We rent inspection equipment to electronics assemblers. Their operators check populated circuit panels on a conveyor and need a hand-guided XY gantry with a 4K zoom camera that tilts four ways. Units move to a new line every few weeks. Strangers set them up, push them hard against their ends and lean on them. Worn parts must come off with common tools.

The gantry lies on the customer's rack: two flat bearers, 600 mm between centres and level within half a degree. Their height above the boards can be set from 50 to 200 mm. Front and back are open. The areas are static-protected, so the camera needs a path to earth. The operator must see on the board where the camera points; any laser stays within 1 mW.

The maker has general machining, sheet metal, welding, printing and electronics assembly, with suppliers for castings, mouldings, profiles, optics and coatings.

| Need | Target |
|---|---|
| Volume | 100 a year |
| Making cost | up to 3,500 euros |
| Mass | up to 11 kg |
| Width over everything | up to 760 mm |
| Frame length | up to 850 mm |
| Reach of the picture's middle, looking straight down | 400 mm across, 550 mm front to back |
| Picture width, zoomed out | at least 230 mm |
| Free height under the bare camera | at least 150 mm |
| Tilt to each of four sides | at least 25 degrees, returning within 5 mm on the board |
| Accessories | 2 kg, ring lights to 90 mm across, M67 x 0.75 thread |
| Camera mount | 1/4-20 |
| Push to move | up to 15 N |
| Run into the ends | 0.5 m/s, no damage |
| Leaning on the handle | 100 N down, no damage |
| Supply and picture | 12 V, 10 W; HDMI |

## Design

**What a leaning operator does to the gantry**

The camera must hang ahead of its bridge to see the board. The handle bar ends up 219 mm ahead of the bridge's rail, so a 100 N lean gives 22 N m there. The camera (1.1 kg) and 2 kg of accessories, 134 mm ahead, add 4.1 N m. I design for 26 N m at any carriage position. The second case is the end stop: bridge, carriage, camera and accessories come to about 6.8 kg, which at 0.5 m/s is 0.85 J.

**Two rails and a flat underside**

A bridge cantilevered from one rail would leave the other bearer free. With the carriage 538 mm out, though, the lean would put 54 N m on one runner, and all droop would show in the picture. I use two rails, 600 mm apart over the bearers, with the bridge between them.

The frame is an H: two 752 mm side beams and one cross member near the rear, all of 30 x 30 aluminium profile. A welded frame of 30 x 30 x 3 steel tube would weigh about 2.5 kg/m against 0.9. Over the frame's 2.1 m of beam that adds over 3 kg and breaks the 11 kg limit, and its rail seats would need machining after welding. Profile only needs sawing, and its slots take the frame's screws and the rack's own bolts.

The bridge is pushed up to 238 mm off centre on guides 61 mm long. Plain slides jam once friction exceeds 61 / (2 x 238) = 0.13, which dry plastic can reach. Size 15 ball rails do not. On the X runner, 26 N m over the rail's 15 mm width is 1.7 kN, well below its 11.4 kN rating.

**Ends that take knocks, slides that stay put**

Rubber pads at the Y rail ends stop the bridge in about 3 mm. That is 570 N, shared by two pads. The X runner clears the end blocks by only 0.3 mm and would ride over them. So a lug under the saddle carries two rubber buffers, which meet stops screwed behind the bridge beam. Travel is 615 mm by 451 mm.

Electric brakes would hold the slides, but camera, ring light and logic already take 9 W of the 10 W. Half a degree of slope pulls the loaded bridge with only 6.8 x 9.81 x sin 0.5° = 0.6 N. Seal and chain drag should exceed that, so there is no brake; the drag is to be measured.

When the gantry is carried, free slides could crush fingers at the ends. Each slide therefore has a thumb screw with a brass tip. The Y lock sits in a plate on the right end block and presses on the side beam. The X lock sits in a tongue of the saddle and presses on the rail. With the frame stood on end, the loaded bridge pulls with 67 N; on its side, the loaded carriage pulls with 42 N. At a friction of 0.2 on the beam and 0.1 on an oily rail, the screws must press with 335 and 420 N, which takes 0.4 and 0.5 N m on their 20 mm heads. Their hold is to be tested. Neither lock costs any travel.

**Where the tilt axes cross**

Tilting about the point on the board would keep it centred. That needs two nested arcs of 259 mm radius, and the camera would swing 130 mm sideways at 30 degrees, taking width and reach. I cross both axes inside the camera instead. The camera is then nearly balanced: 2 kg about 85 mm below the pivot gives 0.8 N m at 30 degrees.

A ball head is cheaper, but it does not find the same angle twice. Each axis therefore has a spring plunger with slots at -30, 0 and +30 degrees, and disc springs that press acetal washers. On roll, 400 N on two washers at 14 mm mean radius and friction of 0.2 gives 2.2 N m. Pitch gets 590 N and about 1.8 N m. Friction holds any angle between the slots and takes the load off the pins. End stops at 31.5 degrees let the plungers always drop in.

A milled 6061 yoke joins the axes. Under the lean its 9 x 32 mm back sees 19 N m of twist, about 27 MPa. The pitch pin carries the camera from one side, so it is 12 mm alloy steel: 10 N m gives about 65 MPa. The roll hub is stainless and runs in a black-anodised post. The saddle's lower corners lie 53.4 mm from the roll axis. At that depth, a 90 mm ring light pitched back to its stop reaches 45 / cos 31.5° + 53.4 x tan 31.5° = 85.5 mm behind the pivot. With the saddle and front post 72 mm behind the pivot, the light would strike them. They stand 88 mm behind it, so the light clears them by 2.5 mm at every roll angle. The extra 16 mm adds 2 N m to the lean's moment.

**Sharp at one mounting height**

The bought 30:1 zoom block focuses from 1 m to infinity. A 250 mm close-up lens brings that to between 200 and 250 mm, or 194 to 244 mm under its front face. With the board 97 mm below the bearers' tops, it lies at 199 mm upright. At 30 degrees the path from the pivot grows from 259 to 299 mm, which puts the board at 239 mm. One rack height serves all five views. A 1 mW laser in the lens collar crosses the optical axis at the upright board.

**A housing that opens**

The camera case is a turned aluminium tube with a screwed collar and lid. The block sits on a milled chassis bedded in the bore. A 1/4-20 screw fixes the tube to its bracket, and a hollowed cradle stops it turning on that one screw. The cradle also takes the handle's legs.

**One cable, two chains**

An 8 mm cable carries video, power and control through snap-open chains. The X chain runs behind the bridge and the Y chain beside the left beam. The Y shelf lies 2.3 mm above the frame's underside, so the frame still seats flat.

**A hundred a year**

That volume does not pay for moulds or casting dies, and the cost aim rules them out. Profile, rails, chains, plungers and zoom block are bought. Blocks are milled from 6061, round pieces turned, and brackets and shelves laser-cut and bent. One end block serves both sides.

**Assembly and service**

Nuts go into the slots first, then the frame is joined and the rails, pads and stops fitted. The bridge is built aside and screwed on from below, then the Y lock's plate is fitted to its side, then the carriage. Then comes the camera. Its handle stands before the mount screw, so it goes on after it. The chains come last, and the cable is laid into them. Pads, buffers, washers and cable come off with hexagon keys, spanners and a side cutter. The pads are glued to their brackets and are changed with them. The foil over the lid screws is renewed after opening.

**Check**

- Volume: met by the processes chosen.
- Cost: not costed; the parts list must be priced against the 3,500 euros before release. Bought profile and rails, hand-moved slides, the shared end block and the absence of moulds serve it.
- Mass: met by estimate, 8.4 to 9.4 kg; to be weighed.
- Width: met, about 718 mm from the cable to the Y lock's head. Frame length: met, 758 mm over its caps.
- Reach: met, 451 x 615 mm.
- Picture width: estimated at 260 mm with the board at 199 mm; to be tested.
- Free height: met, 181 mm with the camera tilted.
- Tilt: met, 30 degrees. Return: pin play of 0.09 mm and the hub's 0.08 mm in its post, at 12 mm radius, give up to 4.9 mm on the tilted view, barely within 5 mm. The hub's play after anodising is to be worked out, and the return tested.
- Accessories: thread met; friction exceeds the 2 kg moment. A 90 mm ring light clears the saddle by 2.5 mm right to the pitch stop.
- Camera mount: met.
- Push: estimated at 5 to 10 N; to be tested.
- End impact: to be tested, above all the index pins, which must stop 2 kg from swinging under the pivot.
- Lean: the pin's 65 MPa compares with a yield of at least 650, the yoke's 27 MPa with about 140 in shear, and the runner's 1.7 kN with 11.4. The X rail's M4 screws are less sure: 26 N m over 7.5 mm is 3.5 kN on the one or two nearest, so the grip of their hammer nuts is to be worked out and tested. The pitch plunger's pin takes up to 100 N x 85 / 28 = 300 N; it and the bridge beam's twist are to be tested. Between the slots, the camera slips round to its stop, where a 90 mm ring light still clears the saddle and the front post's screws at every roll angle.
- Supply: met, 0.75 A or 9 W. HDMI: met.
- Laser: met by its 1 mW rating. In a tilted view its dot lies 6 to 7 mm off the picture's middle.
- Earth: the cable screen ties the camera to a tag on the frame. Through anodised beams the rack's bolts are no sure path to earth, so a 2 m earth lead runs from the tag's screw to the area's earthing point. It ends in a 4 mm plug with a crocodile clip. The whole path is to be measured. The camera's own parts are anodised too, so the measurement must start from each of them. The bridge is earthed only through its runners. Where a path fails, its joints need bare metal, and the bridge a lead of its own.

These weak spots stay open. Tilting moves the aimed point 150 mm, and near the sides an outward view, or the edge of the widest upright picture, looks into the frame. Near the rear, a rearward view meets the cross member. The buyer must say whether those views are needed; if so, the frame must change. Both tilts together are out of focus. Upright, parts taller than about 5 mm have blurred tops. I must ask how tall the parts are; taller ones need another close-up lens, or a higher rack that blurs the tilted views. The pitch pin's nylon-tipped keys hold little torque, and its head drags with about 0.7 N m, so a steel key in a slot must replace them. A rack out of level may let the slides drift; the measured drag must show from what slope.

The slide locks hold only when they are set, so each needs a label beside it that says to tighten it before lifting. The model does not have these labels yet. They must be on the gantry before I release it.

design.py (build123d, millimetres) builds the pieces and their assembly, and ends with product, the parts list, where each made piece names the folder of its shop programs. Its other words: bodies: what moves as one, the first standing still; joins: how the copies of a body hold; joints: a tree, each at 0 in the pose drawn; after: joints that move first; holds_by: the pair that keeps a setting, or hand, or load; stops: copies that meet at the end of a range; loops: pins that close a linkage; cables: drawn only; order: each copy with the way it comes from, and how far; show: about six seconds of the product at work; stands: false if it is held, hung or bolted down; mounted: what a wall, door or bench holds; carries: the load of its use; yearly: how many are made in a year; spec: the ratings, loads, sizes and flows of such a product; drives: what moves each axis; tools: tool points with their payload. Part 1 of 3:

FILE: design.py
"""Hand-guided XY gantry with a four-way tilt unit and a 4K zoom camera, for mounting over a conveyor."""

import math
from collections import Counter, namedtuple
from itertools import accumulate

from build123d import *


# ---- Frame
BEAM, BEAM_CORNER = 30, 3  # 30 x 30 profile with slot 8
SLOT, SLOT_LIP, SLOT_ROOM, SLOT_WALL, SLOT_DEPTH = 8.2, 2.1, 16.5, 3.2, 9  # takes hammer nuts for profile 30
BEAM_CORE, BEAM_VOID, BEAM_VOID_AT = 7.3, 3.8, 11.6  # core hole for M8, and corner voids
SPAN, SIDE_L, CROSS_Y = 600, 752, 281
CROSS_L = SPAN - BEAM
BRACKET, BRACKET_WALL, BRACKET_RIB, BRACKET_TIP, BRACKET_HOLE_AT, BRACKET_CAP_T = 28, 4, 2.5, 1, 16, 2.5
TONGUE_W, TONGUE_L, TONGUE_T, BARB, BARB_L = 10, 8, 1, 0.4, 1.8  # the cap snaps into grooves in the ribs
SLOPE = Location(((BRACKET + BRACKET_TIP) / 2, 0, (BRACKET + BRACKET_TIP) / 2), (0, 45, 0))
END_CAP_T = 3
STOP_Y = SIDE_L / 2 - BRACKET
PAD_H, PAD_T, PAD_CORNER, PAD_PLAY = 24, 10, 2, 0.2  # 50 Shore A; two stop the loaded bridge from 0.5 m/s in 3 mm, at 1 MPa
NUT_L, NUT_W, NUT_B, NUT_BEVEL, NUT_RIB = 16, 7.8, 4.2, 1.8, 1.6

# ---- Size 15 profile rails and flanged runner blocks
RAIL, RAIL_WAIST, RAIL_PITCH, RAIL_HOLE, RAIL_HEAD, RAIL_SINK = 15, 11, 60, 4.5, 7.5, 5.3
Y_RAIL_L, Y_RAIL_HOLES, X_RAIL_L, X_RAIL_HOLES = 695, 12, 550, 9
RUNNER_H, RUNNER_GAP, RUNNER_W, RUNNER_BODY, RUNNER_FLANGE, RUNNER_SEAT = 24, 4.3, 47, 32, 8.9, 7
RUNNER_L, RUNNER_STEEL, RUNNER_SEAL, RUNNER_ALONG, RUNNER_ACROSS = 61.4, 39.4, 2, 30, 38
RETURN_D, RETURN_BORE, RETURN_L, RETURNS = 4, 3, 4, [(y, z) for y in (-12, 12) for z in (8, 13.5)]  # ball return tubes

# ---- Bridge
BRIDGE_Y = -148
BLOCK_W, BLOCK_D, BLOCK_H, BLOCK_LEDGE, BLOCK_STEP, BLOCK_BEVEL = 47, 44, 40, 13, 3.5, 5
BLOCK_FLOOR, POCKET_PLAY, POCKET_CORNER, BLOCK_SCREW_X = 6, 0.4, 3.1, -11  # socket for the bridge beam; its screws take up the play
BLOCK_SET_X, BLOCK_SET_Z, BLOCK_SIDE_PITCH, BLOCK_SIDE_Z, BLOCK_SIDE_TAP = -7, 15, 25, 23.5, 10.5
X_STOP_W, X_STOP_T, X_STOP_UP, X_STOP_DOWN, X_STOP_LEAN = 25, 14, 27, 7, 4  # behind the rail, each butted against its end block
BRIDGE_BACK, X_STOP_X = BRIDGE_Y + BEAM / 2, SPAN / 2 - BLOCK_W / 2 - X_STOP_W
LOCK_T, LOCK_UP, LOCK_FOOT, LOCK_DROP, LOCK_LOW = 12, 11, 10, 53.5, 60.5  # the Y lock's plate, with heights from its screws
LOCK_L, LOCK_TIP, LOCK_TIP_L, LOCK_D, LOCK_H, LOCK_GAP = 25, 4, 2, 20, 10, 1  # thumb screws that lock the slides, drawn open

# ---- Carriage
CARRIAGE_X = 191.5
SADDLE_W, SADDLE_FRONT, SADDLE_BACK, SADDLE_T = 47, 46, 50, 13
POST_T, POST_H, POST_AXIS = 16, 52, 35
CHAIN_POST_T, CHAIN_POST_H = 31, 34
POST_SCREWS, POST_DOWELS, POST_SEAT, POST_TAP = 34, 16, 6, 11.5  # pitches of the screws and dowels under both posts
POST_Y, CHAIN_POST_Y = POST_T / 2 - SADDLE_FRONT, SADDLE_BACK - CHAIN_POST_T / 2
LOCK_AT, LOCK_W = 36.5, 20  # a tongue on the saddle takes the X lock past the runner's end
BUFFER_D, BUFFER_TIP, BUFFER_L, BUFFER_STUD, BUFFER_PLATE = 15, 12.6, 15, 10, 1.5  # stops the loaded carriage from 0.5 m/s in 4.5 mm, with 280 N
BUFFER_Y, BUFFER_DROP = 24, 20  # on a lug under the saddle
LUG_W, LUG_WEB, LUG_BACK, LUG_FOOT, LUG_ROOT, LUG_SEAT = 22, 31, 41, 13, 2.75, 7
LUG_X = -(POST_SCREWS + POST_DOWELS) / 4  # left of the middle, so that the carriage stops with the pitch knob clear of the Y chain
EDGE = 0.5  # edge break and lead-in

# ---- Tilt unit, about the point where its two axes cross
TILT, REACH = 30, 88  # the outer index slots; from the front post to the optical axis, so that a ring light 90 across clears post and saddle up to the stop
INDEX_ANGLES = (-TILT, 0, TILT)
SWING = TILT + 1.5  # the stops lie past the outer index slots, so that the plungers always drop in
YOKE_H, YOKE_T, YOKE_ARM, YOKE_LEFT, YOKE_RIGHT, YOKE_NOSE = 32, 9, 12, 62.5, 15, 12
YOKE_BEND, YOKE_NOSE_R, YOKE_END_R, YOKE_SET_PITCH = 6.5, 5, 3, 5.5
HUB_D, HUB_PILOT, HUB_SCREWS, HUB_TAP, HUB_DOWEL_X, INDEX_DEPTH = 24, 2, 15, 8.5, 8.5, 3.8
THRUST_D, THRUST_T, THRUST_SPIGOT = 32, 3, 1.5  # the plate behind the post, keyed to the hub
WASHER_T, WASHER_PLAY, PITCH_WASHER_D, FLOAT = 1, 0.2, 24, 1  # friction washers; hub and pin end short, so that the springs follow their wear
RUN, HUB_RUN = 0.05, 0.08  # the hub's fit has room for the coat
PIN_D, PIN_HEAD, PIN_HEAD_T, PIN_FLAT, PIN_FLAT_L, PIN_WASHER_D, PIN_WASHER_T = 12, 20, 2, 1, 10, 18, 1.6
BUSH_D, BUSH_FLANGE_T, SET_L, SET_TIP, SET_TIP_L = 14, 1, 12, 2, 1  # the set screws' nylon tips key the pin and let it slide
DISC_D, DISC_BORE, DISC_T, DISC_FREE, DISCS, DRAW_L, DRAW_TAP = 12.5, 6.2, 0.7, 1, 3, 16, 12.5  # DIN 2093 A, in series under an M6 screw
ROLL_SQUEEZE, PITCH_SQUEEZE = 0.13, 0.2  # of each disc: 400 N and 590 N, for 2.2 and 1.8 N m of friction
INDEX_R, TAIL_W, STOP_D, STOP_L, STOP_R, STOP_SLOT, STOP_OUT = 28, 12, 5, 16, 15, 6, 6  # index slots and end stops
ROLL_SLOT_L, PITCH_SLOT_L = 5.5, 6  # the index slots fit their pins only across the swing, and leave them room along the hub and the tail's radius
ARM_T, ARM_BEND, ARM_FRONT, ARM_RIGHT, ARM_CORNER, ARM_EDGE = 6, 9, 51.5, 37.5, 5, 0.3
HANDLE_D, HANDLE_PITCH, HANDLE_OUT, HANDLE_R = 10, 55, 33.5, 12
CRADLE_W, CRADLE_H, CRADLE_T, CRADLE_PINS, LEG_HOLE = 69, 20, 8, 34, 10.2  # keeps the camera upright on its one screw, and takes the handle's legs
PEG_SLOT_L, PEG_SLOT_W = 4, 3.05  # the cradle's left peg locates it in a round hole; the right one only clocks it, in a slot
NECK_D, NECK_TOP, KNOB_D, KNOB_FLAT = 9, 42, 18, 8
ROD_COLLAR, ROD_COLLAR_T, ROD_STUD, PIN_RUN = 7, 1, 6.5, 0.03
Plunger = namedtuple("Plunger", "thread length pin flats hexagon")  # each pin draws back by its diameter
ROLL_PLUNGER, PITCH_PLUNGER = Plunger(8, 11, 4, 10, 5), Plunger(10, 12, 5, 13, 6)
YOKE_BACK, YOKE_INNER = REACH - WASHER_T, YOKE_LEFT - YOKE_ARM
ARM_LEFT, CRADLE_BACK, LEG_SCREW = YOKE_INNER - WASHER_T, ARM_T - ARM_FRONT, ARM_T + CRADLE_T / 2
THRUST_AT, HUB_INDEX = HUB_PILOT + POST_T + 2 * WASHER_T, HUB_PILOT + WASHER_T + POST_T / 2
HUB_L, PIN_L = THRUST_AT - THRUST_SPIGOT - FLOAT, BUSH_FLANGE_T + ARM_T + WASHER_T + YOKE_ARM - FLOAT
LEG_HOLES = [(s * HANDLE_PITCH / 2, (LEG_HOLE - HANDLE_D) / 2) for s in (-1, 1)]  # the screws draw the legs down in their holes
PEG_HOLE, PEG_SLOT = (Plane((s * CRADLE_PINS / 2, CRADLE_BACK, 0), (1, 0, 0), (0, 1, 0)) for s in (-1, 1))
ROLL_STOP = (YOKE_H + STOP_D) / 2 / math.cos(math.radians(SWING))

# ---- Camera, heights from the pivot
CAMERA_D, CAMERA_FLATS, TUBE_BORE = 86.5, 79, 72
NOSE_Z, CONE_Z, SHOULDER_Z, TUBE_Z, BAND_Z, LID_Z, LID_TOP = -69, -54, -48, -38, 49, 52, 66.5
COLLAR_NOSE, COLLAR_SPIGOT, LID_SPIGOT, SPIGOT_D, LID_ROOM, LID_ROOF, LID_EDGE = 73, 2, 5, 71.9, 69.6, 4.5, 0.8
CASE_SCREW_R, CASE_SCREW_ANGLE, CASE_SEAT, CASE_BORE, CASE_TAP = 39.3, 40, 6, 5.3, 7  # counterbores for M2.5 cap screws, under the foil and under the collar
MOUNT_D, MOUNT_PITCH, MOUNT_HEAD, MOUNT_CONE = 6.35, 1.27, 13.5, 82  # 1/4-20 UNC camera mount, and the countersunk head of ASME B18.3
FILTER_D, FILTER_L, FINE, RELIEF = 67, 5, 0.75, 1.5  # M67 x 0.75 accessory thread
# The close-up achromat is sharp from 194 to 244 under its face. A board at the working distance lies at 199, and at 239 with one axis tilted.
LENS_D, LENS_CLEAR, LENS_FLARE, LENS_SEAT_Z, WORKING_DISTANCE = 50, 47, 2.5, -59, 195
LENS_RADII, LENS_THICK = (140.8, -115.91, -397.66), (7.5, 4.5)
RING_D, RING_BORE, RING_T, RING_Z, RING_HOLES, COLLAR_BORE, ORING_BORE, ORING_CORD = 52, 44, 4, -48.5, 48, 54, 46, 1.5
SPANNER_D, SPANNER_DEPTH = 1.5, 2
LASER_D, LASER_L, LASER_Y, LASER_SEAT, LASER_MOUTH = 6, 14, -28.2, 1.5, 3  # in the collar's front
LASER_SCREW_UP, LASER_SCREW_L, LASER_SPOT = 4.5, 4, 8
KEY_D, KEY_L, KEY_PLAY, KEY_X, KEY_Y, LAMP_D, FOIL_T, FOIL_MARGIN = 9.5, 7.5, 0.4, 18, 20, 4, 0.5, 1.2
KEY_RIM, KEY_RIM_T, KEY_BORE, KEY_SOCKET, PIPE_L = 11.5, 1, 3.7, 2.5, 9.5  # the rim lies 0.5 under the lid
RELIEF_Y, RELIEF_FLANGE, RELIEF_FOOT, RELIEF_TIP, RELIEF_H, RELIEF_RIBS, RELIEF_THREAD, CABLE_D = 27, 21, 14.5, 11, 41, 6, 12, 8
JACK_ANGLE, JACK_Z, JACK_D, JACK_FLANGE, JACK_SPOT, JACK_L, JACK_TAG = 25, 57.9, 8, 10.2, 10.5, 12, 5  # ring light socket at the back
ZOOM_W, ZOOM_D, ZOOM_BEVEL, ZOOM_Z, ZOOM_TOP, ZOOM_BARREL, ZOOM_NOSE_Z = 48, 54, 5, -33, 39, 40, -47
ZOOM_ROOM, ZOOM_RODS, ZOOM_GROUP_Z, ZOOM_TRAVEL, FOCUS_GROUP_Z, FOCUS_TRAVEL = 36, 24, -28, 30, 12, 8
ZOOM_SCREWS, ZOOM_PINS, ZOOM_TAP, ZOOM_ROOF = [(x, z) for x in (-13, 13) for z in (-20, 12)], (-24, 16), 5, 7
VIDEO_X, VIDEO_Y, VIDEO_UP, CONTROL_Z = -5, 18, 3, 28  # the block's sockets
Hdmi = namedtuple("Hdmi", "shell_w shell_h shell_l w h l")
HDMI_D, HDMI_A = Hdmi(6.4, 2.8, 5.5, 8.5, 4.5, 12), Hdmi(13.9, 4.45, 10, 19, 9.5, 25)  # HDMI types D and A; the small plug passes the lid's thread
CHASSIS_W, CHASSIS_Z, CHASSIS_TOP, CHASSIS_SEAT, CHASSIS_SCREWS, CHASSIS_SINK = 40, -29, 21, 2.5, (-14, 6), 0.3  # bedded in the tube's bore
BOARD_T, MAIN_W, MAIN_D, MAIN_Y, MAIN_MARGIN, STANDOFF_L, STANDOFF_STUD = 1.6, 38, 34, -4, 3.5, 6, 6
KEYPAD_D, KEYPAD_DROP, KEYPAD_HOLES = 68, 6, [(x, y) for x in (-9, 9) for y in (-10, 10)]
KEYPAD_NOTCH = [(-7, 35), (-7, 14), (14.5, 14), (14.5, 23.5), (26, 23.5), (26, 35)]  # passes the cable and the socket
SWITCH_W, SWITCH_H, SWITCH_BODY, SWITCH_STEM, SWITCH_SPAN, SWITCH_TRAVEL = 6, 7, 3.5, 3.5, 9, 0.25
SOCKET_PITCH, SOCKET_H, SOCKET_DEPTH, PLUG_OUT = 1.25, 4.25, 4.05, 2.5  # JST GH, side entry
MAIN_SOCKETS = {"J1": (4, -4.5, 12, 0), "J2": (4, 18, -4, -90), "J3": (5, -18, -6, 90), "J4": (3, 0, -20, 180), "J5": (2, 6, 12, 0)}  # ways, mouth, turn
KEYPAD_SOCKET = (5, -19, 10, 90)
SOCKET_COUNTS = Counter(ways for ways, *_ in (*MAIN_SOCKETS.values(), KEYPAD_SOCKET))
KEYS = [(-KEY_X, 0), (-KEY_X, -KEY_Y), (KEY_X, 0), (KEY_X, -KEY_Y), (0, -KEY_Y), (0, 0), (-KEY_X, KEY_Y)]
LAMP = (KEY_X, KEY_Y)
CEILING_Z, FLOOR_Z, MOUTH_Z = LID_TOP - LID_ROOF, TUBE_Z + COLLAR_SPIGOT, NOSE_Z + FILTER_L
KEYPAD_TOP, MAIN_Z = CEILING_Z - KEYPAD_DROP, ZOOM_TOP + STANDOFF_L
MAIN_HOLES = [(sx * (MAIN_W / 2 - MAIN_MARGIN), MAIN_Y + sy * (MAIN_D / 2 - MAIN_MARGIN)) for sx in (-1, 1) for sy in (-1, 1)]
CASE_SCREWS = [(sx * CASE_SCREW_R * math.sin(math.radians(CASE_SCREW_ANGLE)), sy * CASE_SCREW_R * math.cos(math.radians(CASE_SCREW_ANGLE)))
               for sx in (-1, 1) for sy in (-1, 1)]
LASER = Pos(0, LASER_Y, MOUTH_Z) * Rot(math.degrees(math.atan(-LASER_Y / WORKING_DISTANCE)), 0, 0)  # aimed at the middle of the field
LASER_SCREW = LASER * Location((0, -LASER_D / 2, LASER_SCREW_UP), (90, 0, 0))
VIDEO = Plane((VIDEO_X, VIDEO_Y, ZOOM_TOP + VIDEO_UP), (0, 1, 0), (1, 0, 0)).location
CONTROL = Location((ZOOM_W / 2, 0, CONTROL_Z), (0, 0, -90))
JACK = Rot(0, 0, -JACK_ANGLE) * Location((0, CAMERA_D / 2 - 1, JACK_Z), (-90, 0, 0))

# ---- Energy chains
LINK, LINK_H, LINK_W, LINK_IN, LINK_BAR, LINK_BAR_T, LINK_PIN, LINK_PLAY = 20, 18, 24, 16.4, 10, 2.3, 5, 0.2
LINK_TURN, X_BEND = 30.5, [18, *[24] * 6, 18]  # a link's limit, and the turn at each pin of the loop
Y_BEND = [10.5, *[26.5] * 6, 10.5]
END_L, END_COMB, END_SCREWS, ANCHOR_L, ANCHOR_SCREWS, LINK_HORN, TOOTH_W, TIE_W = 30, 10, (14, 22), 20, (7, 14.5), 4.5, 5, 2.5
Y_CHAIN_X, X_CHAIN_Y, X_CHAIN_END = -350, 44, 26
Y_CHAIN_END, Y_LOWER, Y_UPPER = 43, 26, 4
X_LOWER, X_UPPER, X_LYING, Y_LYING = 27, 1, 16, 14  # links of the runs, and those that stay on their shelves
ANGLE_T, ANGLE_H, ANGLE_DECK = 4, 24.5, 17
ANGLE_NECK, ANGLE_ARM = 9, (9.5, 26.5)  # an arm reaches back under the end link
SHELF_T, SHELF_OVER, SHELF_EDGE, SHELF_SCREWS, SHELF_NOTCH = 2, 22, 10, (70, 165, 260), (54, 9)  # under the chains
SHELF_BREAK = 0.3  # on the shelves' cut edges, which hand, chain and cable meet
CLINCH_D, CLINCH_NUT, CLINCH_NUT_H, CLINCH_SHANK = 4.2, 6.3, 1.5, 0.9  # M3 self-clinching nuts under the anchors
Y_RISE, X_RISE = (sum(LINK * math.sin(math.radians(h)) for h in accumulate(bend)) for bend in (Y_BEND, X_BEND))

# ---- The compound cable's end, behind the cross member
BOOT_D, BOOT_L, BOOT_X, BOOT_Y, LEAD_D, LEAD_STEP = 11, 25, -230, 312, 4, 55
INLET_D, INLET_L, INLET_BORE, INLET_PIN, INLET_DEPTH = 11, 30, 5.7, 2, 9  # takes a 5.5 x 2.1 DC plug
DIN_D, DIN_L, DIN_SHELL, DIN_SHELL_L, DIN_WALL = 12, 28, 8.9, 7, 0.4  # mini-DIN
TAG_X, TAG_T, TAG_RING, TAG_REACH, TAG_TAIL, TAG_EYE = -165, 0.3, 10, 17, 4, 2  # earthing tag
EARTH_D, EARTH_L, EARTH_PIN, EARTH_PIN_L = 9, 24, 4, 16  # plug for the area's earthing point

# ---- Heights. The frame lies on its host's rack, and nothing stands out under its beams.
SLOT_Z, BEAM_TOP = BEAM / 2, BEAM
BLOCK_Z = BEAM_TOP + RUNNER_H
BRIDGE_Z = BLOCK_Z + BLOCK_FLOOR + BEAM / 2
BRIDGE_TOP = BRIDGE_Z + BEAM / 2
SADDLE_Z = BRIDGE_TOP + RUNNER_H
SADDLE_TOP = SADDLE_Z + SADDLE_T
PIVOT = Vector(CARRIAGE_X, BRIDGE_Y - SADDLE_FRONT - REACH, SADDLE_TOP + POST_AXIS)
ANGLE_X, ANGLE_TOP = -SPAN / 2 - BLOCK_W / 2 + BLOCK_STEP, BLOCK_Z + BLOCK_LEDGE + ANGLE_H
Y_ANCHOR = Vector(Y_CHAIN_X, BRIDGE_Y + Y_CHAIN_END + (Y_LOWER - Y_UPPER) * LINK, ANGLE_TOP + LINK_H / 2 - Y_RISE)
X_ANCHOR = Vector(CARRIAGE_X + X_CHAIN_END - (X_LOWER - X_UPPER) * LINK, BRIDGE_Y + X_CHAIN_Y, SADDLE_TOP + CHAIN_POST_H + LINK_H / 2 - X_RISE)
Y_SHELF_Z, X_SHELF_Z = (anchor.Z - LINK_H / 2 - SHELF_T for anchor in (Y_ANCHOR, X_ANCHOR))
Y_SHELF = (-1, -Y_CHAIN_X - SPAN / 2 - BEAM / 2, SLOT_Z - Y_SHELF_Z, (Y_LYING - 0.5) * LINK)  # way, chain's offset, screws' height, length
X_SHELF = (1, X_CHAIN_Y - BEAM / 2, BRIDGE_Z - X_SHELF_Z, (X_LYING - 0.5) * LINK)

# ---- Threads
PITCH = {2: 0.4, 2.5: 0.45, 3: 0.5, 4: 0.7, 5: 0.8, 6: 1}
CLEAR = {2: 2.4, 2.5: 2.9, 3: 3.4, 4: 4.5, 5: 5.5, 6: 6.6}
TAP_DEPTH = {3: 7, 4: 7.5}
DOWEL_D, DOWEL_L, DOWEL_DEPTH, PRESS, REAM = 4, 10, 6, 0.02, 0.2  # a pressed pin's hole is reamed that much under; stock for the reamer
LONG_DOWEL_L, PEG_D, PEG_L, PEG_OUT = 28, 3, 8, 3  # pegs: the small dowels in the cradle and the chassis
DOWEL_SLIDE = DOWEL_D + PIN_RUN  # the thrust plate slides on its ISO 2338 m6 dowel, so that the springs press the washers
CAP_HEAD, COUNTERBORE = {2.5: 4.5, 4: 7, 5: 8.5}, {5: 9}
BOARD_HOLE = {2: 2.2, 2.5: 2.7}
SUNK = 2.24  # a countersunk head's width, in thread diameters
UP, DOWN = (Align.CENTER, Align.CENTER, Align.MIN), (Align.CENTER, Align.CENTER, Align.MAX)
X, Y, Z = Vector(1, 0, 0), Vector(0, 1, 0), Vector(0, 0, 1)


# ======================================================================== features that several pieces share
def facing(at, way, along=None):
    """The place at a point whose z looks out along way."""
    return Plane(origin=at, x_dir=along, z_dir=way).location


def grid(a, b):
    return [(i * a / 2, j * b / 2) for i in (-1, 1) for j in (-1, 1)]


def row(count, pitch):
    return [(k - (count - 1) / 2) * pitch for k in range(count)]


def hole(d, depth):
    Cylinder(d / 2, depth, align=DOWN, mode=Mode.SUBTRACT)


def tapped(d, depth):
    """A blind thread, drilled three pitches deeper."""
    hole(d, depth)
    hole(d - PITCH[d], depth + 3 * PITCH[d])


def reamed(d, depth):
    """A blind fit, drilled 1 mm deeper."""
    hole(d, depth)
    hole(d - REAM, depth + 1)


def cone_depth(d, mouth, angle):
    return (mouth - d) / 2 / math.tan(math.radians(angle / 2))


def sunk(d, mouth, depth, angle=90):
    """A hole with a countersink or lead-in."""
    hole(d, depth)
    Cone(d / 2, mouth / 2, cone_depth(d, mouth, angle), align=DOWN, mode=Mode.SUBTRACT)


def half_section(*corners):
    """A turned piece's half section from its (diameter, height) corners."""
    with BuildSketch(Plane.XZ) as section:
        Polygon(*[(d / 2, z) for d, z in corners], align=None)
    return section.sketch


def bent_section(plane, across, up, t, r):
    """Sheet with one square bend, its outer corner at the origin."""
    with BuildSketch(plane) as section:
        Polygon((0, 0), (across, 0), (across, t), (t, t), (t, up), (0, up), align=None)
        fillet(section.vertices().sort_by_distance((t, t, 0))[0], r)
        fillet(section.vertices().sort_by_distance((0, 0, 0))[0], r + t)
    return section.sketch


def break_edges(part):
    levels = part.edges().group_by(Axis.Z)
    chamfer(levels[0] + levels[-1], EDGE)


def flat_ring(outer, inner, t):
    with BuildPart() as ring:
        Cylinder(outer / 2, t, align=UP)
        Cylinder(inner / 2, t, align=UP, mode=Mode.SUBTRACT)
    return ring.part


# ======================================================================== frame
def beam_section(closed):
    """The 30 x 30 profile; closed: the slot on its +y side is skinned over."""
    lip, floor = BEAM / 2 - SLOT_LIP, BEAM / 2 - SLOT_DEPTH
    root = SLOT_ROOM / 2 - (lip - SLOT_WALL - floor)
    with BuildSketch() as section:
        RectangleRounded(BEAM, BEAM, BEAM_CORNER)
        Circle(BEAM_CORE / 2, mode=Mode.SUBTRACT)
        with GridLocations(2 * BEAM_VOID_AT, 2 * BEAM_VOID_AT, 2, 2):
            RectangleRounded(BEAM_VOID, BEAM_VOID, BEAM_CORNER / 2, mode=Mode.SUBTRACT)
        with PolarLocations(0, 4):
            Polygon((-root, floor), (root, floor), (SLOT_ROOM / 2, lip - SLOT_WALL), (SLOT_ROOM / 2, lip),
                    (-SLOT_ROOM / 2, lip), (-SLOT_ROOM / 2, lip - SLOT_WALL), align=None, mode=Mode.SUBTRACT)
        with PolarLocations(BEAM / 2, 3 if closed else 4, start_angle=180, angular_range=270 if closed else 360):
            Rectangle(2 * SLOT_LIP + 1, SLOT, mode=Mode.SUBTRACT)
        corners = [v for v in section.vertices() for across, out in [sorted((abs(v.X), abs(v.Y)))]
                   if math.isclose(across, SLOT / 2) or math.isclose(across, SLOT_ROOM / 2) and math.isclose(out, lip)]
        fillet(corners, 0.4)
    return section.sketch


def beam(length, closed):
    with BuildPart() as bar:
        extrude(beam_section(closed), amount=length / 2, both=True)
    return bar.part


def make_side_beam():
    return beam(SIDE_L, False)


def make_cross_member():
    return beam(CROSS_L, True)


def make_bridge_beam():
    return beam(SPAN, True)


def make_angle_bracket():
    """Its foot lies on z = 0 and its back on x = 0."""
    with BuildPart() as bracket:
        with BuildSketch(Plane.XZ):
            Polygon((0, 0), (BRACKET, 0), (BRACKET, BRACKET_TIP), (BRACKET_TIP, BRACKET), (0, BRACKET), align=None)
        extrude(amount=BRACKET / 2, both=True)
        fillet(bracket.edges().filter_by(Axis.Z).group_by(Axis.X)[0], BRACKET_TIP * 0.9)
        with Locations((BRACKET_WALL, 0, BRACKET_WALL)):
            Box(BRACKET, BRACKET - 2 * BRACKET_RIB, BRACKET, align=(Align.MIN, Align.CENTER, Align.MIN), mode=Mode.SUBTRACT)
        with Locations(facing((BRACKET_HOLE_AT, 0, 0), -Z), facing((0, 0, BRACKET_HOLE_AT), -X)):
            hole(CLEAR[6], BRACKET_WALL)
        with Locations(SLOPE * Pos(0, 0, BARB_L - TONGUE_L)):
            Box(TONGUE_W + 0.2, BRACKET - 2 * (BRACKET_RIB - BARB - 0.1), BARB_L + 0.2, align=DOWN, mode=Mode.SUBTRACT)
    return bracket.part


def make_bracket_cap():
    """Lies on the bracket's slope; two barbed tongues catch between the ribs."""
    rib, catch = BRACKET / 2 - BRACKET_RIB, BARB_L - TONGUE_L
    with BuildPart() as cap:
        with BuildSketch():
            RectangleRounded((BRACKET - BRACKET_TIP) * math.sqrt(2) + 1, BRACKET, 2)
        extrude(amount=BRACKET_CAP_T)
        fillet(cap.edges().group_by(Axis.Z)[-1], 1.2)
        with BuildSketch(Plane.YZ):
            Polygon((rib, 0), (rib - TONGUE_T, 0), (rib - TONGUE_T, -TONGUE_L), (rib - BARB, -TONGUE_L),
                    (rib + BARB, catch - 0.3), (rib + BARB, catch), (rib, catch), align=None)
            mirror(about=Plane.YZ)
        extrude(amount=TONGUE_W / 2, both=True)
    return cap.part


def make_end_cap():
    with BuildPart() as cap:
        with BuildSketch():
            RectangleRounded(BEAM, BEAM, BEAM_CORNER)
        extrude(amount=END_CAP_T)
        fillet(cap.edges().group_by(Axis.Z)[-1], 1.2)
        Cylinder(BEAM_CORE / 2 + 0.02, 10, align=DOWN)
        chamfer(cap.edges().group_by(Axis.Z)[0], EDGE)
        with Locations((BEAM_VOID_AT, BEAM_VOID_AT), (-BEAM_VOID_AT, -BEAM_VOID_AT)):  # pegs against turning
            Cylinder(BEAM_VOID / 2 - 0.2, 4, align=DOWN)
    return cap.part


def make_stop_pad():
    """Rides the rail's waist, so it cannot drop off. Its back lies on x = 0."""
    with BuildPart() as pad:
        with BuildSketch(Plane.YZ) as face:
            Rectangle(BRACKET, PAD_H, align=(Align.CENTER, Align.MIN))
            fillet(face.vertices().group_by(Axis.Y)[-1], PAD_CORNER)
            with Locations((0, BRACKET_HOLE_AT)):
                Circle(CLEAR[6] / 2, mode=Mode.SUBTRACT)
        extrude(amount=-PAD_T)
        extrude(rail_section(PAD_PLAY), amount=PAD_T, both=True, mode=Mode.SUBTRACT)
    return pad.part


def make_hammer_nut(thread):
    with BuildPart() as nut:
        Box(NUT_W, NUT_L, NUT_B, align=DOWN)
        chamfer(nut.edges().filter_by(Axis.X).group_by(Axis.Z)[0], NUT_BEVEL)
        with BuildSketch() as plan:
            Rectangle(NUT_W, NUT_L)
            fillet([v for v in plan.vertices() if v.X * v.Y > 0], NUT_W * 0.45)
        extrude(amount=-NUT_B, mode=Mode.INTERSECT)
        with BuildSketch() as neck:
            Rectangle(NUT_W, NUT_W)
            fillet([v for v in neck.vertices() if v.X * v.Y > 0], NUT_W * 0.45)
        extrude(amount=NUT_RIB)
        Cylinder(thread / 2, 4 * NUT_B, mode=Mode.SUBTRACT)
    return nut.part


# ======================================================================== rails
def rail_section(play):
    w, n = RAIL / 2 + play, RAIL_WAIST / 2 + play
    side = [(w, -play), (w, RAIL * 0.3), (n, RAIL * 0.45), (n, RAIL * 0.6), (w, RAIL * 0.75), (w, RAIL * 0.92 + play), (w - RAIL * 0.08, RAIL + play)]
    with BuildSketch(Plane.YZ) as section:
        Polygon(*side, *[(-y, z) for y, z in reversed(side)], align=None)
    return section.sketch


def make_rail(length, holes):
    with BuildPart() as rail:
        extrude(rail_section(0), amount=length / 2, both=True)
        with Locations(*[(x, 0, RAIL) for x in row(holes, RAIL_PITCH)]):
            CounterBoreHole(RAIL_HOLE / 2, RAIL_HEAD / 2, RAIL_SINK)
    return rail.part


def make_runner():
    """Flanged block with plain, spot-faced holes, for M4 screws from below."""
    with BuildPart() as runner:
        with Locations((0, 0, RUNNER_H)):
            Box(RUNNER_STEEL, RUNNER_BODY, RUNNER_H - RUNNER_GAP, align=DOWN)
            Box(RUNNER_STEEL, RUNNER_W, RUNNER_FLANGE, align=DOWN)
        chamfer(runner.edges().filter_by(Axis.X).group_by(Axis.Z)[-1], EDGE)
        extrude(rail_section(0.15), amount=RUNNER_L, both=True, mode=Mode.SUBTRACT)
        with Locations(*grid(RUNNER_ALONG, RUNNER_ACROSS)):
            Cylinder(CLEAR[4] / 2, RUNNER_H, align=UP, mode=Mode.SUBTRACT)
            Cylinder(RAIL_HEAD / 2, RUNNER_H - RUNNER_SEAT, align=UP, mode=Mode.SUBTRACT)
        with Locations(*[facing((RUNNER_STEEL / 2, y, z), X) for y, z in RETURNS]):
            hole(RETURN_D, RUNNER_STEEL)
    return runner.part


def make_runner_end():
    """Ball return with its end seal and grease port."""
    high, foot = RUNNER_H - RUNNER_GAP - 1, (Align.MIN, Align.CENTER, Align.MIN)
    with BuildPart() as end:
        with Locations((RUNNER_STEEL / 2, 0, RUNNER_GAP)):
            Box((RUNNER_L - RUNNER_STEEL) / 2 - RUNNER_SEAL, RUNNER_BODY - 0.6, high, align=foot)
            chamfer(end.edges().filter_by(Axis.X).group_by(Axis.Z)[-1], 1)
            Box((RUNNER_L - RUNNER_STEEL) / 2, RUNNER_BODY - 3, high - 1, align=foot)
        extrude(rail_section(0.15), amount=RUNNER_L, both=True, mode=Mode.SUBTRACT)
        with Locations(facing((RUNNER_L / 2, 0, RUNNER_H - 4.5), X, Y)):
            Box(6, 6, 1, align=DOWN, mode=Mode.SUBTRACT)
            hole(3, 4)
        with Locations(*[facing((RUNNER_STEEL / 2, y, z), X) for y, z in RETURNS]):
            Cylinder(RETURN_D / 2, RETURN_L, align=DOWN)
            hole(RETURN_BORE, RETURN_L)
    return end.part


# ======================================================================== bridge and carriage
def make_end_block():
    """Stands on its runner block; the bridge beam enters from -x."""
    side, outer = BLOCK_W / 2, BLOCK_W / 2 - BLOCK_STEP
    with BuildPart() as block:
        with BuildSketch(Plane.XZ):
            Polygon((-side, 0), (side, 0), (side, BLOCK_LEDGE), (outer, BLOCK_LEDGE), (outer, BLOCK_H - BLOCK_BEVEL),
                    (outer - BLOCK_BEVEL, BLOCK_H), (-side, BLOCK_H), align=None)
        extrude(amount=BLOCK_D / 2, both=True)
        chamfer(block.edges().group_by(Axis.Z)[-1].sort_by(Axis.X)[:-1], EDGE)
        with BuildSketch(Plane.YZ):
            with Locations((0, BLOCK_FLOOR + (BEAM + POCKET_PLAY) / 2)):
                RectangleRounded(BEAM + POCKET_PLAY, BEAM + POCKET_PLAY, POCKET_CORNER)
        extrude(amount=-side, mode=Mode.SUBTRACT)
        chamfer(block.faces().sort_by(Axis.X)[0].inner_wires()[0].edges(), EDGE)
        with Locations(*[facing((x, y, 0), -Z) for x, y in grid(RUNNER_ACROSS, RUNNER_ALONG)]):
            tapped(4, TAP_DEPTH[4])
        with Locations(facing((BLOCK_SCREW_X, 0, 0), -Z)):
            sunk(CLEAR[6], SUNK * 6, BLOCK_FLOOR)
        with Locations(*[facing((outer, y, BLOCK_SIDE_Z), X) for y in row(2, BLOCK_SIDE_PITCH)]):
            tapped(4, BLOCK_SIDE_TAP)
        with Locations(facing((BLOCK_SET_X, -BLOCK_D / 2, BLOCK_SET_Z), -Y)):
            hole(5, (BLOCK_D - BEAM) / 2)
    return block.part


def x_stop_outline():
    """About its screw on the beam's back; above the beam it leans away from the runner."""
    with BuildSketch() as outline:
        Polygon((0, -X_STOP_DOWN), (X_STOP_T, -X_STOP_DOWN), (X_STOP_T, X_STOP_UP), (X_STOP_LEAN, X_STOP_UP), (0, BEAM / 2 - BEAM_CORNER), align=None)
        fillet(outline.vertices().group_by(Axis.X)[-1], 2)
    return outline.sketch


def make_x_stop():
    with BuildPart() as stop:
        extrude(x_stop_outline(), amount=X_STOP_W / 2, both=True)
        with Locations(facing((X_STOP_T, 0, 0), X)):
            sunk(CLEAR[4], SUNK * 4, X_STOP_T)
    return stop.part


def make_lock_plate():
    """Its back lies on the end block's side, with the origin between its two screws; it reaches down past the runner block to the side beam."""
    inner = BLOCK_STEP + EDGE
    with BuildPart() as lock:
        with BuildSketch(Plane.XZ):
            Polygon((inner, -LOCK_LOW), (LOCK_T, -LOCK_LOW), (LOCK_T, LOCK_UP), (0, LOCK_UP), (0, -LOCK_FOOT), (inner, -LOCK_FOOT), align=None)
        extrude(amount=BLOCK_D / 2, both=True)
        break_edges(lock)
        with Locations(*[facing((LOCK_T, y, 0), X) for y in row(2, BLOCK_SIDE_PITCH)]):
            hole(CLEAR[4], LOCK_T)
            hole(CAP_HEAD[4] + 1, LOCK_T - ANGLE_T)
        with Locations(facing((LOCK_T, 0, -LOCK_DROP), X)):
            hole(6, LOCK_T)
    return lock.part


def make_lock_screw():
    """The underside of its head lies on z = 0."""
    # The screw and its brass tip are one solid
    with BuildPart() as bolt:
        revolve(half_section((0, -LOCK_L), (LOCK_TIP, -LOCK_L), (LOCK_TIP, LOCK_TIP_L - LOCK_L), (6, LOCK_TIP_L - LOCK_L), (6, 0),
                             (LOCK_D, 0), (LOCK_D, LOCK_H - EDGE), (LOCK_D - 2 * EDGE, LOCK_H), (0, LOCK_H)), Axis.Z)
    return bolt.part


def make_saddle():
    """Its origin lies on the middle of the runner block."""
    with BuildPart() as saddle:
        with Locations((0, (SADDLE_BACK - SADDLE_FRONT) / 2)):
            Box(SADDLE_W, SADDLE_FRONT + SADDLE_BACK, SADDLE_T, align=UP)
        with Locations((-SADDLE_W / 2, 0)):
            Box(LOCK_AT + (LOCK_W - SADDLE_W) / 2, LOCK_W, SADDLE_T, align=(Align.MAX, Align.CENTER, Align.MIN))
        break_edges(saddle)
        with Locations(*[facing((x, y, 0), -Z) for x, y in grid(RUNNER_ALONG, RUNNER_ACROSS)]):
            tapped(4, TAP_DEPTH[4])
        with Locations(*[facing((x, y, 0), -Z) for y in (POST_Y, CHAIN_POST_Y) for x in row(2, POST_SCREWS)]):
            hole(CLEAR[5], SADDLE_T)
            hole(COUNTERBORE[5], SADDLE_T - POST_SEAT)
        with Locations(*[(x, y, SADDLE_T) for y in (POST_Y, CHAIN_POST_Y) for x in row(2, POST_DOWELS)]):
            hole(DOWEL_D - PRESS, SADDLE_T)
        with Locations((-LOCK_AT, 0, SADDLE_T)):
            hole(6, SADDLE_T)
    return saddle.part


def lug_outline():
    """In the saddle's y and z: it hangs ahead of the X chain, and reaches forward under the runner's flange."""
    front, neck, low, high = BUFFER_Y - BUFFER_D / 2, RUNNER_W / 2 + EDGE, -BUFFER_DROP - BUFFER_D / 2, BUFFER_D / 2 - BUFFER_DROP
    with BuildSketch(Plane.YZ) as outline:
        Polygon((front, low), (LUG_WEB, low), (LUG_WEB, -LUG_FOOT), (LUG_BACK, -LUG_FOOT), (LUG_BACK, 0), (neck, 0), (neck, high), (front, high), align=None)
        fillet([outline.vertices().sort_by_distance(p)[0] for p in ((neck, high, 0), (LUG_WEB, -LUG_FOOT, 0))], LUG_ROOT)
    return outline.sketch


LUG_SCREW, LUG_DOWEL = ((-pitch / 2 - LUG_X, CHAIN_POST_Y) for pitch in (POST_SCREWS, POST_DOWELS))
LUG_H, LUG_DOWEL_DEPTH = BUFFER_DROP + BUFFER_D / 2, LONG_DOWEL_L - SADDLE_T - DOWEL_L / 2 + 1


def make_buffer_lug():
    """Hangs on the chain post's left screw and dowel."""
    with BuildPart() as lug:
        extrude(lug_outline(), amount=LUG_W / 2, both=True)
        with Locations(facing((LUG_W / 2, BUFFER_Y, -BUFFER_DROP), X)):
            hole(4, LUG_W)
        with Locations(facing((*LUG_SCREW, -LUG_H), -Z)):
            hole(CLEAR[5], LUG_H)
            hole(COUNTERBORE[5], LUG_H - LUG_SEAT)
        with Locations(LUG_DOWEL):
            hole(DOWEL_D, LUG_DOWEL_DEPTH)
    return lug.part


def make_buffer_stud():
    with BuildPart() as stud:
        Cylinder(2, BUFFER_STUD, align=DOWN)
        chamfer(stud.edges().group_by(Axis.Z)[0], 0.4)
        Cylinder(BUFFER_D / 2 - 1, BUFFER_PLATE, align=UP)
    return stud.part


def make_buffer():
    with BuildPart() as buffer:
        Cone(BUFFER_D / 2, BUFFER_TIP / 2, BUFFER_L, align=UP)
        fillet(buffer.edges().group_by(Axis.Z)[-1], 1)
        Cylinder(BUFFER_D / 2 - 1, BUFFER_PLATE, align=UP, mode=Mode.SUBTRACT)
    return buffer.part


def post_foot():
    with Locations(*[facing((x, 0, 0), -Z) for x in row(2, POST_SCREWS)]):
        tapped(5, POST_TAP)
    with Locations(*[facing((x, 0, 0), -Z) for x in row(2, POST_DOWELS)]):
        reamed(DOWEL_D, DOWEL_DEPTH)


def make_front_post():
    with BuildPart() as post:
        Box(SADDLE_W, POST_T, POST_H, align=UP)
        with Locations(facing((0, -POST_T / 2, POST_AXIS), -Y), facing((0, POST_T / 2, POST_AXIS), Y)):
            sunk(HUB_D, HUB_D + 2 * EDGE, POST_T)
        with Locations(facing((-SADDLE_W / 2, 0, POST_AXIS), -X)):
            hole(ROLL_PLUNGER.thread, SADDLE_W / 2)
        with Locations(facing((0, -POST_T / 2, POST_AXIS - ROLL_STOP), -Y)):
            hole(STOP_D - PRESS, POST_T)
        post_foot()
    return post.part


def make_chain_post():
    with BuildPart() as post:
        Box(SADDLE_W, CHAIN_POST_T, CHAIN_POST_H, align=UP)
        break_edges(post)
        post_foot()
        with Locations(*[(X_CHAIN_END - x, X_CHAIN_Y - CHAIN_POST_Y, CHAIN_POST_H) for x in END_SCREWS]):
            tapped(3, TAP_DEPTH[3])
    return post.part


# ======================================================================== tilt unit
def yoke_outline():
    front = YOKE_BACK - YOKE_T
    with BuildSketch() as outline:
        Polygon((-YOKE_LEFT, -YOKE_NOSE), (-YOKE_INNER, -YOKE_NOSE), (-YOKE_INNER, front), (YOKE_RIGHT, front),
                (YOKE_RIGHT, YOKE_BACK), (-YOKE_LEFT, YOKE_BACK), align=None)
        fillet([outline.vertices().sort_by_distance(p)[0] for p in ((-YOKE_INNER, front, 0), (-YOKE_LEFT, YOKE_BACK, 0))], YOKE_BEND)
    return outline.sketch


def make_yoke():
    with BuildPart() as yoke:
        extrude(yoke_outline(), amount=YOKE_H / 2, both=True)
        fillet(yoke.edges().filter_by(Axis.X).group_by(Axis.Y)[0], YOKE_NOSE_R)
        fillet(yoke.edges().filter_by(Axis.Y).group_by(Axis.X)[-1], YOKE_END_R)
        with Locations(facing((-YOKE_LEFT, 0, 0), -X)):
            sunk(PIN_D, PIN_D + 2 * EDGE, YOKE_ARM)
        with Locations(facing((-YOKE_LEFT, STOP_R, 0), -X)):
            hole(STOP_D - PRESS, YOKE_ARM)
        with Locations(facing((-YOKE_LEFT, INDEX_R, 0), -X)):
            hole(PITCH_PLUNGER.thread, YOKE_ARM)
        with Locations(*[(YOKE_ARM / 2 - YOKE_LEFT + x, 0, YOKE_H / 2) for x in row(2, YOKE_SET_PITCH)]):
            hole(4, YOKE_H / 2)
        with Locations(facing((0, YOKE_BACK, 0), Y)):
            sunk(HUB_D, HUB_D + 2 * EDGE, HUB_PILOT)
        with Locations(*[facing((0, YOKE_BACK - YOKE_T, z), -Y) for z in row(2, HUB_SCREWS)]):
            sunk(CLEAR[4], SUNK * 4, YOKE_T)
        with Locations(facing((HUB_DOWEL_X, YOKE_BACK, 0), Y)):
            hole(DOWEL_D - PRESS, YOKE_T)
    return yoke.part


def roll_slots():
    """On the hub's skin, along its axis."""
    with BuildSketch(*[Rot(0, 0, -a) * facing((-HUB_D / 2, 0, HUB_INDEX), -X, Z) for a in INDEX_ANGLES]) as slots:
        SlotOverall(ROLL_SLOT_L, ROLL_PLUNGER.pin)
    return slots.sketch.faces()


def make_roll_hub():
    """Its pilot end lies on z = 0; the index slots look toward -x."""
    with BuildPart() as hub:
        Cylinder((HUB_D - HUB_RUN) / 2, HUB_L, align=UP)
        chamfer(hub.edges().filter_by(GeomType.CIRCLE), EDGE)
        with Locations((0, 0, HUB_L)):
            tapped(6, DRAW_TAP - THRUST_T)
            with Locations((HUB_DOWEL_X, 0)):
                hole(DOWEL_D, HUB_L)
        with Locations(*[facing((0, y, 0), -Z) for y in row(2, HUB_SCREWS)]):
            tapped(4, HUB_TAP)
        extrude(roll_slots(), amount=-INDEX_DEPTH, mode=Mode.SUBTRACT)
    return hub.part


def make_thrust_plate():
    """Its friction face lies on z = 0; the spigot centres the washer, and the hub's dowel keeps the plate from turning on the screw."""
    d = HUB_D - HUB_RUN
    with BuildPart() as disc:
        revolve(half_section((CLEAR[6], -THRUST_SPIGOT), (d - 2 * EDGE, -THRUST_SPIGOT), (d, EDGE - THRUST_SPIGOT), (d, 0), (THRUST_D, 0),
                             (THRUST_D, THRUST_T - EDGE), (THRUST_D - 2 * EDGE, THRUST_T), (CLEAR[6], THRUST_T)), Axis.Z)
        with Locations((HUB_DOWEL_X, 0, THRUST_T)):
            hole(DOWEL_SLIDE, THRUST_T + THRUST_SPIGOT)
    return disc.part


def make_roll_washer():
    return flat_ring(THRUST_D, HUB_D + WASHER_PLAY, WASHER_T)


def make_pitch_washer():
    return flat_ring(PITCH_WASHER_D, PIN_D + WASHER_PLAY, WASHER_T)


def make_large_washer():
    return flat_ring(PIN_WASHER_D, CLEAR[6] - 0.2, PIN_WASHER_T)


def make_disc_spring():
    """Unloaded, about its middle plane, with its inner edge up."""
    high = DISC_FREE / 2
    with BuildPart() as disc:
        revolve(half_section((DISC_D, -high), (DISC_D, DISC_T - high), (DISC_BORE, high), (DISC_BORE, high - DISC_T)), Axis.Z)
    return disc.part


def make_pitch_pin():
    """The underside of its head lies on z = 0; the flat for the set screws looks toward +y."""
    d = PIN_D - RUN
    with BuildPart() as pin:
        revolve(half_section((0, -PIN_HEAD_T), (PIN_HEAD, -PIN_HEAD_T), (PIN_HEAD, 0), (d, 0), (d, PIN_L - EDGE), (d - 2 * EDGE, PIN_L), (0, PIN_L)), Axis.Z)
        with Locations((0, PIN_D / 2 - PIN_FLAT, PIN_L)):
            Box(PIN_D, PIN_D, PIN_FLAT_L, align=(Align.CENTER, Align.MIN, Align.MAX), mode=Mode.SUBTRACT)
        with Locations((0, 0, PIN_L)):
            tapped(6, DRAW_TAP)
    return pin.part


def make_pitch_bush():
    """Its flange seats on z = 0, under the pin's head; its other end stays short of the friction washer."""
    end = 0.1 - ARM_T
    with BuildPart() as bush:
        revolve(half_section((PIN_D, end), (BUSH_D - 0.9, end), (BUSH_D, end + 0.8), (BUSH_D, 0), (PIN_HEAD, 0),
                             (PIN_HEAD, BUSH_FLANGE_T), (PIN_D + 0.6, BUSH_FLANGE_T), (PIN_D, BUSH_FLANGE_T - 0.3)), Axis.Z)
    return bush.part


def make_pin_set_screw():
    """Its top lies on z = 0."""
    # The screw and its nylon tip are one solid
    with BuildPart() as bolt:
        add(make_set_screw(4, SET_L - SET_TIP_L))
        with Locations((0, 0, -SET_L)):
            Cylinder(SET_TIP / 2, SET_TIP_L, align=UP)
    return bolt.part


def stop_slot():
    """The arc slot for the pitch stop, about the pivot, with the tail toward +x."""
    half = SWING - math.degrees((STOP_SLOT - STOP_D) / 2 / STOP_R)
    with BuildSketch() as slot:
        SlotArc(CenterArc((0, 0), STOP_R, -half, 2 * half, mode=Mode.PRIVATE), STOP_SLOT)
    return slot.sketch


def bracket_tail():
    """From the pivot toward +x, flared to take the index slots."""
    reach = INDEX_R * math.cos(math.radians(TILT))
    with BuildSketch() as tail:
        Rectangle(reach, YOKE_H, align=(Align.MIN, Align.CENTER))
        SlotArc(CenterArc((0, 0), INDEX_R, -TILT, 2 * TILT, mode=Mode.PRIVATE), TAIL_W)
        fillet([v for v in tail.vertices() if v.X > 1 and math.isclose(abs(v.Y), YOKE_H / 2)], ARM_CORNER)
    return tail.sketch

def pitch_slots():
    """On the tail's inner face, each along its radius."""
    with BuildSketch(Plane.YZ.offset(ARM_T - ARM_LEFT)) as slots:
        with Locations(*[Rot(0, 0, a) * Pos(INDEX_R, 0) for a in INDEX_ANGLES]):
            SlotOverall(PITCH_SLOT_L, PITCH_PLUNGER.pin)
    return slots.sketch.faces()


def peg_slot():
    """Lies along the line through both pegs, and takes up the error in their distance."""
    with BuildSketch(PEG_SLOT) as slot:
        SlotOverall(PEG_SLOT_L, PEG_SLOT_W)
    return slot.sketch


def make_handle_bracket():
    side = Plane.YZ.offset(-ARM_LEFT)
    with BuildPart() as bracket:
        extrude(bent_section(Plane.XY.shift_origin((-ARM_LEFT, -ARM_FRONT, 0)), ARM_LEFT + ARM_RIGHT, ARM_FRONT, ARM_T, ARM_BEND),
                amount=YOKE_H / 2, both=True)
        fillet(bracket.edges().filter_by(Axis.Y).group_by(Axis.X)[-1], ARM_CORNER)
        extrude(side * bracket_tail(), amount=ARM_T)
        chamfer(bracket.faces().sort_by(Axis.Y)[0].edges().filter_by(Axis.X), ARM_EDGE)
        with BuildSketch(side):
            add(stop_slot())
            Circle(BUSH_D / 2)
        extrude(amount=ARM_T, mode=Mode.SUBTRACT)
        extrude(pitch_slots(), amount=-ARM_T, mode=Mode.SUBTRACT)
        with Locations(facing((0, -ARM_FRONT, 0), -Y)):
            sunk(CLEAR[6], MOUNT_HEAD, ARM_T, MOUNT_CONE)
        with Locations(*[facing((x, -ARM_FRONT, z), -Y) for x, z in LEG_HOLES]):
            hole(LEG_HOLE, ARM_T)
        with Locations(PEG_HOLE):
            hole(PEG_D, PEG_OUT + EDGE)
        extrude(peg_slot(), amount=PEG_OUT + EDGE, dir=-Y, mode=Mode.SUBTRACT)
    return bracket.part


def make_handle():
    """The bracket's front lies on y = 0. The legs pass through it into the cradle, so the handle goes on after the camera screw."""
    w, foot = HANDLE_PITCH / 2, ARM_T + CRADLE_T
    with BuildPart() as handle:
        with BuildLine() as path:
            FilletPolyline((-w, foot), (-w, -HANDLE_OUT), (w, -HANDLE_OUT), (w, foot), radius=HANDLE_R)
        with BuildSketch(Plane.XZ.offset(-foot)):
            with Locations((-w, 0)):
                Circle(HANDLE_D / 2)
        sweep(path=path.line)
        with Locations(*[(x, LEG_SCREW, HANDLE_D) for x in (-w, w)]):
            hole(4, 2 * HANDLE_D)
    return handle.part


def cradle_outline():
    with BuildSketch() as outline:
        with Locations((0, CRADLE_BACK)):
            Rectangle(CRADLE_W, CRADLE_T, align=(Align.CENTER, Align.MIN))
        Circle(CAMERA_D / 2, mode=Mode.SUBTRACT)
    return outline.sketch


def make_cradle():
    with BuildPart() as cradle:
        extrude(cradle_outline(), amount=CRADLE_H / 2, both=True)
        for d, places in ((CLEAR[6], [(0, 0)]), (LEG_HOLE, LEG_HOLES), (PEG_D - PRESS, [(x, 0) for x in row(2, CRADLE_PINS)])):
            with Locations(*[facing((x, CRADLE_BACK, z), -Y) for x, z in places]):
                hole(d, CRADLE_T)
        with Locations(*[facing((x, LEG_SCREW - ARM_FRONT, -CRADLE_H / 2), -Z) for x in row(2, HANDLE_PITCH)]):
            hole(CLEAR[4], CRADLE_H / 2)
    return cradle.part


def make_plunger_body(size):
    """The hexagon seats on z = 0, and the long neck points to +z."""
    with BuildPart() as body:
        Cylinder(size.thread / 2, size.length, align=DOWN)
        Cylinder(NECK_D / 2, NECK_TOP, align=UP)
        break_edges(body)
        with BuildSketch():
            RegularPolygon(size.flats / 2, 6, major_radius=False, rotation=30)
        extrude(amount=size.hexagon)
        with Locations((0, 0, NECK_TOP)):
            hole(size.pin + PIN_RUN, NECK_TOP + size.length)
    return body.part


def make_plunger_pin(size):
    d, tip, seat = size.pin - PIN_RUN, -size.length - size.pin, NECK_TOP + ROD_COLLAR_T
    with BuildPart() as pin:
        revolve(half_section((0, tip), (d - 2 * EDGE, tip), (d, tip + EDGE), (d, NECK_TOP), (ROD_COLLAR, NECK_TOP), (ROD_COLLAR, seat),
                             (4, seat), (4, seat + ROD_STUD - EDGE), (3, seat + ROD_STUD), (0, seat + ROD_STUD)), Axis.Z)
    return pin.part


def make_ball_knob():
    with BuildPart() as knob:
        with Locations((0, 0, KNOB_FLAT)):
            Sphere(KNOB_D / 2)
        hole(KNOB_D, KNOB_D)
        Cylinder(2, ROD_STUD + 1.5, align=UP, mode=Mode.SUBTRACT)
    return knob.part


# ======================================================================== camera
def camera_outline(inset=0):
    with BuildSketch() as outline:
        Circle(CAMERA_D / 2 - inset)
        Rectangle(CAMERA_FLATS - 2 * inset, 2 * CAMERA_D, mode=Mode.INTERSECT)
    return outline.sketch


def make_camera_tube():
    with BuildPart() as tube:
        extrude(Pos(0, 0, TUBE_Z) * camera_outline(), amount=BAND_Z - TUBE_Z)
        with Locations(facing((0, 0, TUBE_Z), -Z), facing((0, 0, BAND_Z), Z)):
            sunk(TUBE_BORE, TUBE_BORE + 2 * EDGE, BAND_Z - TUBE_Z)
            with Locations(*CASE_SCREWS):
                tapped(2.5, CASE_TAP)
        with Locations(facing((0, -CAMERA_D / 2, 0), -Y, X)):
            hole(MOUNT_D, CAMERA_D / 2)
        with Locations(*[facing((0, CAMERA_D / 2, z), Y) for z in CHASSIS_SCREWS]):
            sunk(CLEAR[4], SUNK * 4 + 2 * CHASSIS_SINK, CAMERA_D / 2)
    return tube.part


def make_red_band():
    with BuildPart() as band:
        extrude(Pos(0, 0, BAND_Z) * camera_outline(), amount=LID_Z - BAND_Z)
        with Locations((0, 0, LID_Z)):
            hole(TUBE_BORE, LID_Z - BAND_Z)
            with Locations(*CASE_SCREWS):
                hole(CLEAR[2.5], LID_Z - BAND_Z)
    return band.part


def make_lid():
    foot = LID_Z - LID_SPIGOT
    with BuildPart() as lid:
        extrude(Pos(0, 0, LID_Z) * camera_outline(), amount=LID_TOP - LID_Z)
        chamfer(lid.edges().group_by(Axis.Z)[-1], LID_EDGE)
        revolve(half_section((0, foot), (SPIGOT_D - 0.6, foot), (SPIGOT_D, foot + 0.3), (SPIGOT_D, LID_Z), (0, LID_Z)), Axis.Z)
        with Locations((0, 0, CEILING_Z)):
            hole(LID_ROOM, CEILING_Z - foot)
        with Locations((0, 0, LID_TOP)):
            for d, places in ((KEY_D + KEY_PLAY, KEYS), (LAMP_D, [LAMP]), (RELIEF_THREAD, [(0, RELIEF_Y)]), (2, KEYPAD_HOLES)):
                with Locations(*places):
                    hole(d, LID_ROOF)
            with Locations(*CASE_SCREWS):
                hole(CLEAR[2.5], LID_TOP - LID_Z)
                hole(CASE_BORE, LID_TOP - BAND_Z - CASE_SEAT)
        with Locations(JACK):
            hole(JACK_D, JACK_L)
            Cylinder(JACK_SPOT / 2, 2, align=UP, mode=Mode.SUBTRACT)
    return lid.part


def foil_outline():
    with BuildSketch() as outline:
        add(camera_outline(FOIL_MARGIN))
        for d, places in ((KEY_D + KEY_PLAY, KEYS), (LAMP_D + KEY_PLAY, [LAMP]), (RELIEF_FLANGE + KEY_PLAY, [(0, RELIEF_Y)])):
            with Locations(*places):
                Circle(d / 2, mode=Mode.SUBTRACT)
    return outline.sketch


def make_keypad_foil():
    with BuildPart() as foil:
        extrude(foil_outline(), amount=FOIL_T)
    return foil.part


def make_key():
    """A cap that rests on its switch's stem, and is captive under the lid."""
    with BuildPart() as key:
        revolve(half_section((0, KEY_SOCKET), (KEY_BORE, KEY_SOCKET), (KEY_BORE, 0), (KEY_RIM, 0), (KEY_RIM, KEY_RIM_T), (KEY_D, KEY_RIM_T),
                             (KEY_D, KEY_L - EDGE), (KEY_D - 2 * EDGE, KEY_L), (0, KEY_L)), Axis.Z)
    return key.part


def make_light_pipe():
    with BuildPart() as pipe:
        Cylinder((LAMP_D - RUN) / 2, PIPE_L, align=DOWN)
        chamfer(pipe.edges().group_by(Axis.Z)[-1], EDGE)
    return pipe.part


RING_CORE, FILTER_CORE = RING_D - 1.08 * FINE, FILTER_D - 1.08 * FINE
RING_TOP, RING_GROOVE, RELIEF_OVER = RING_Z + RING_T + 1, RING_Z - 0.5, 0.3


def make_lens_collar():
    groove = RING_GROOVE
    with BuildPart() as collar:
        revolve(half_section((FILTER_D, NOSE_Z), (COLLAR_NOSE - 2 * EDGE, NOSE_Z), (COLLAR_NOSE, NOSE_Z + EDGE),
                             (COLLAR_NOSE, CONE_Z), (CAMERA_D, SHOULDER_Z), (CAMERA_D, TUBE_Z), (SPIGOT_D, TUBE_Z),
                             (SPIGOT_D, FLOOR_Z - EDGE), (SPIGOT_D - 2 * EDGE, FLOOR_Z), (COLLAR_BORE, FLOOR_Z), (COLLAR_BORE, RING_TOP),
                             (RING_D, RING_TOP), (RING_D, groove), (RING_D + RELIEF_OVER, groove),
                             (RING_D + RELIEF_OVER, groove - RELIEF), (LENS_D + 0.1, groove - RELIEF),
                             (LENS_D + 0.1, LENS_SEAT_Z), (LENS_CLEAR, LENS_SEAT_Z), (LENS_CLEAR, MOUTH_Z + LENS_FLARE), (LENS_CLEAR + 2 * LENS_FLARE, MOUTH_Z),
                             (FILTER_D + RELIEF_OVER, MOUTH_Z), (FILTER_D + RELIEF_OVER, MOUTH_Z - RELIEF), (FILTER_D, MOUTH_Z - RELIEF)), Axis.Z)
        Box(CAMERA_FLATS, 2 * CAMERA_D, -2 * NOSE_Z, mode=Mode.INTERSECT)
        with Locations(*[(x, y, TUBE_Z) for x, y in CASE_SCREWS]):
            hole(CLEAR[2.5], CASE_SEAT)
            with Locations((0, 0, -CASE_SEAT)):
                hole(CASE_BORE, TUBE_Z - NOSE_Z)
        with Locations(LASER):
            Cylinder(LASER_MOUTH / 2, 4 * LASER_SEAT, mode=Mode.SUBTRACT)
            with Locations((0, 0, LASER_SEAT)):
                Cylinder(LASER_D / 2, FLOOR_Z - MOUTH_Z, align=UP, mode=Mode.SUBTRACT)
        with Locations(LASER_SCREW * Pos(0, 0, LASER_SCREW_L)):
            hole(5, LASER_SCREW_L + LASER_D / 2)
            Cylinder(LASER_SPOT / 2, LASER_SCREW_L, align=UP, mode=Mode.SUBTRACT)
    return collar.part
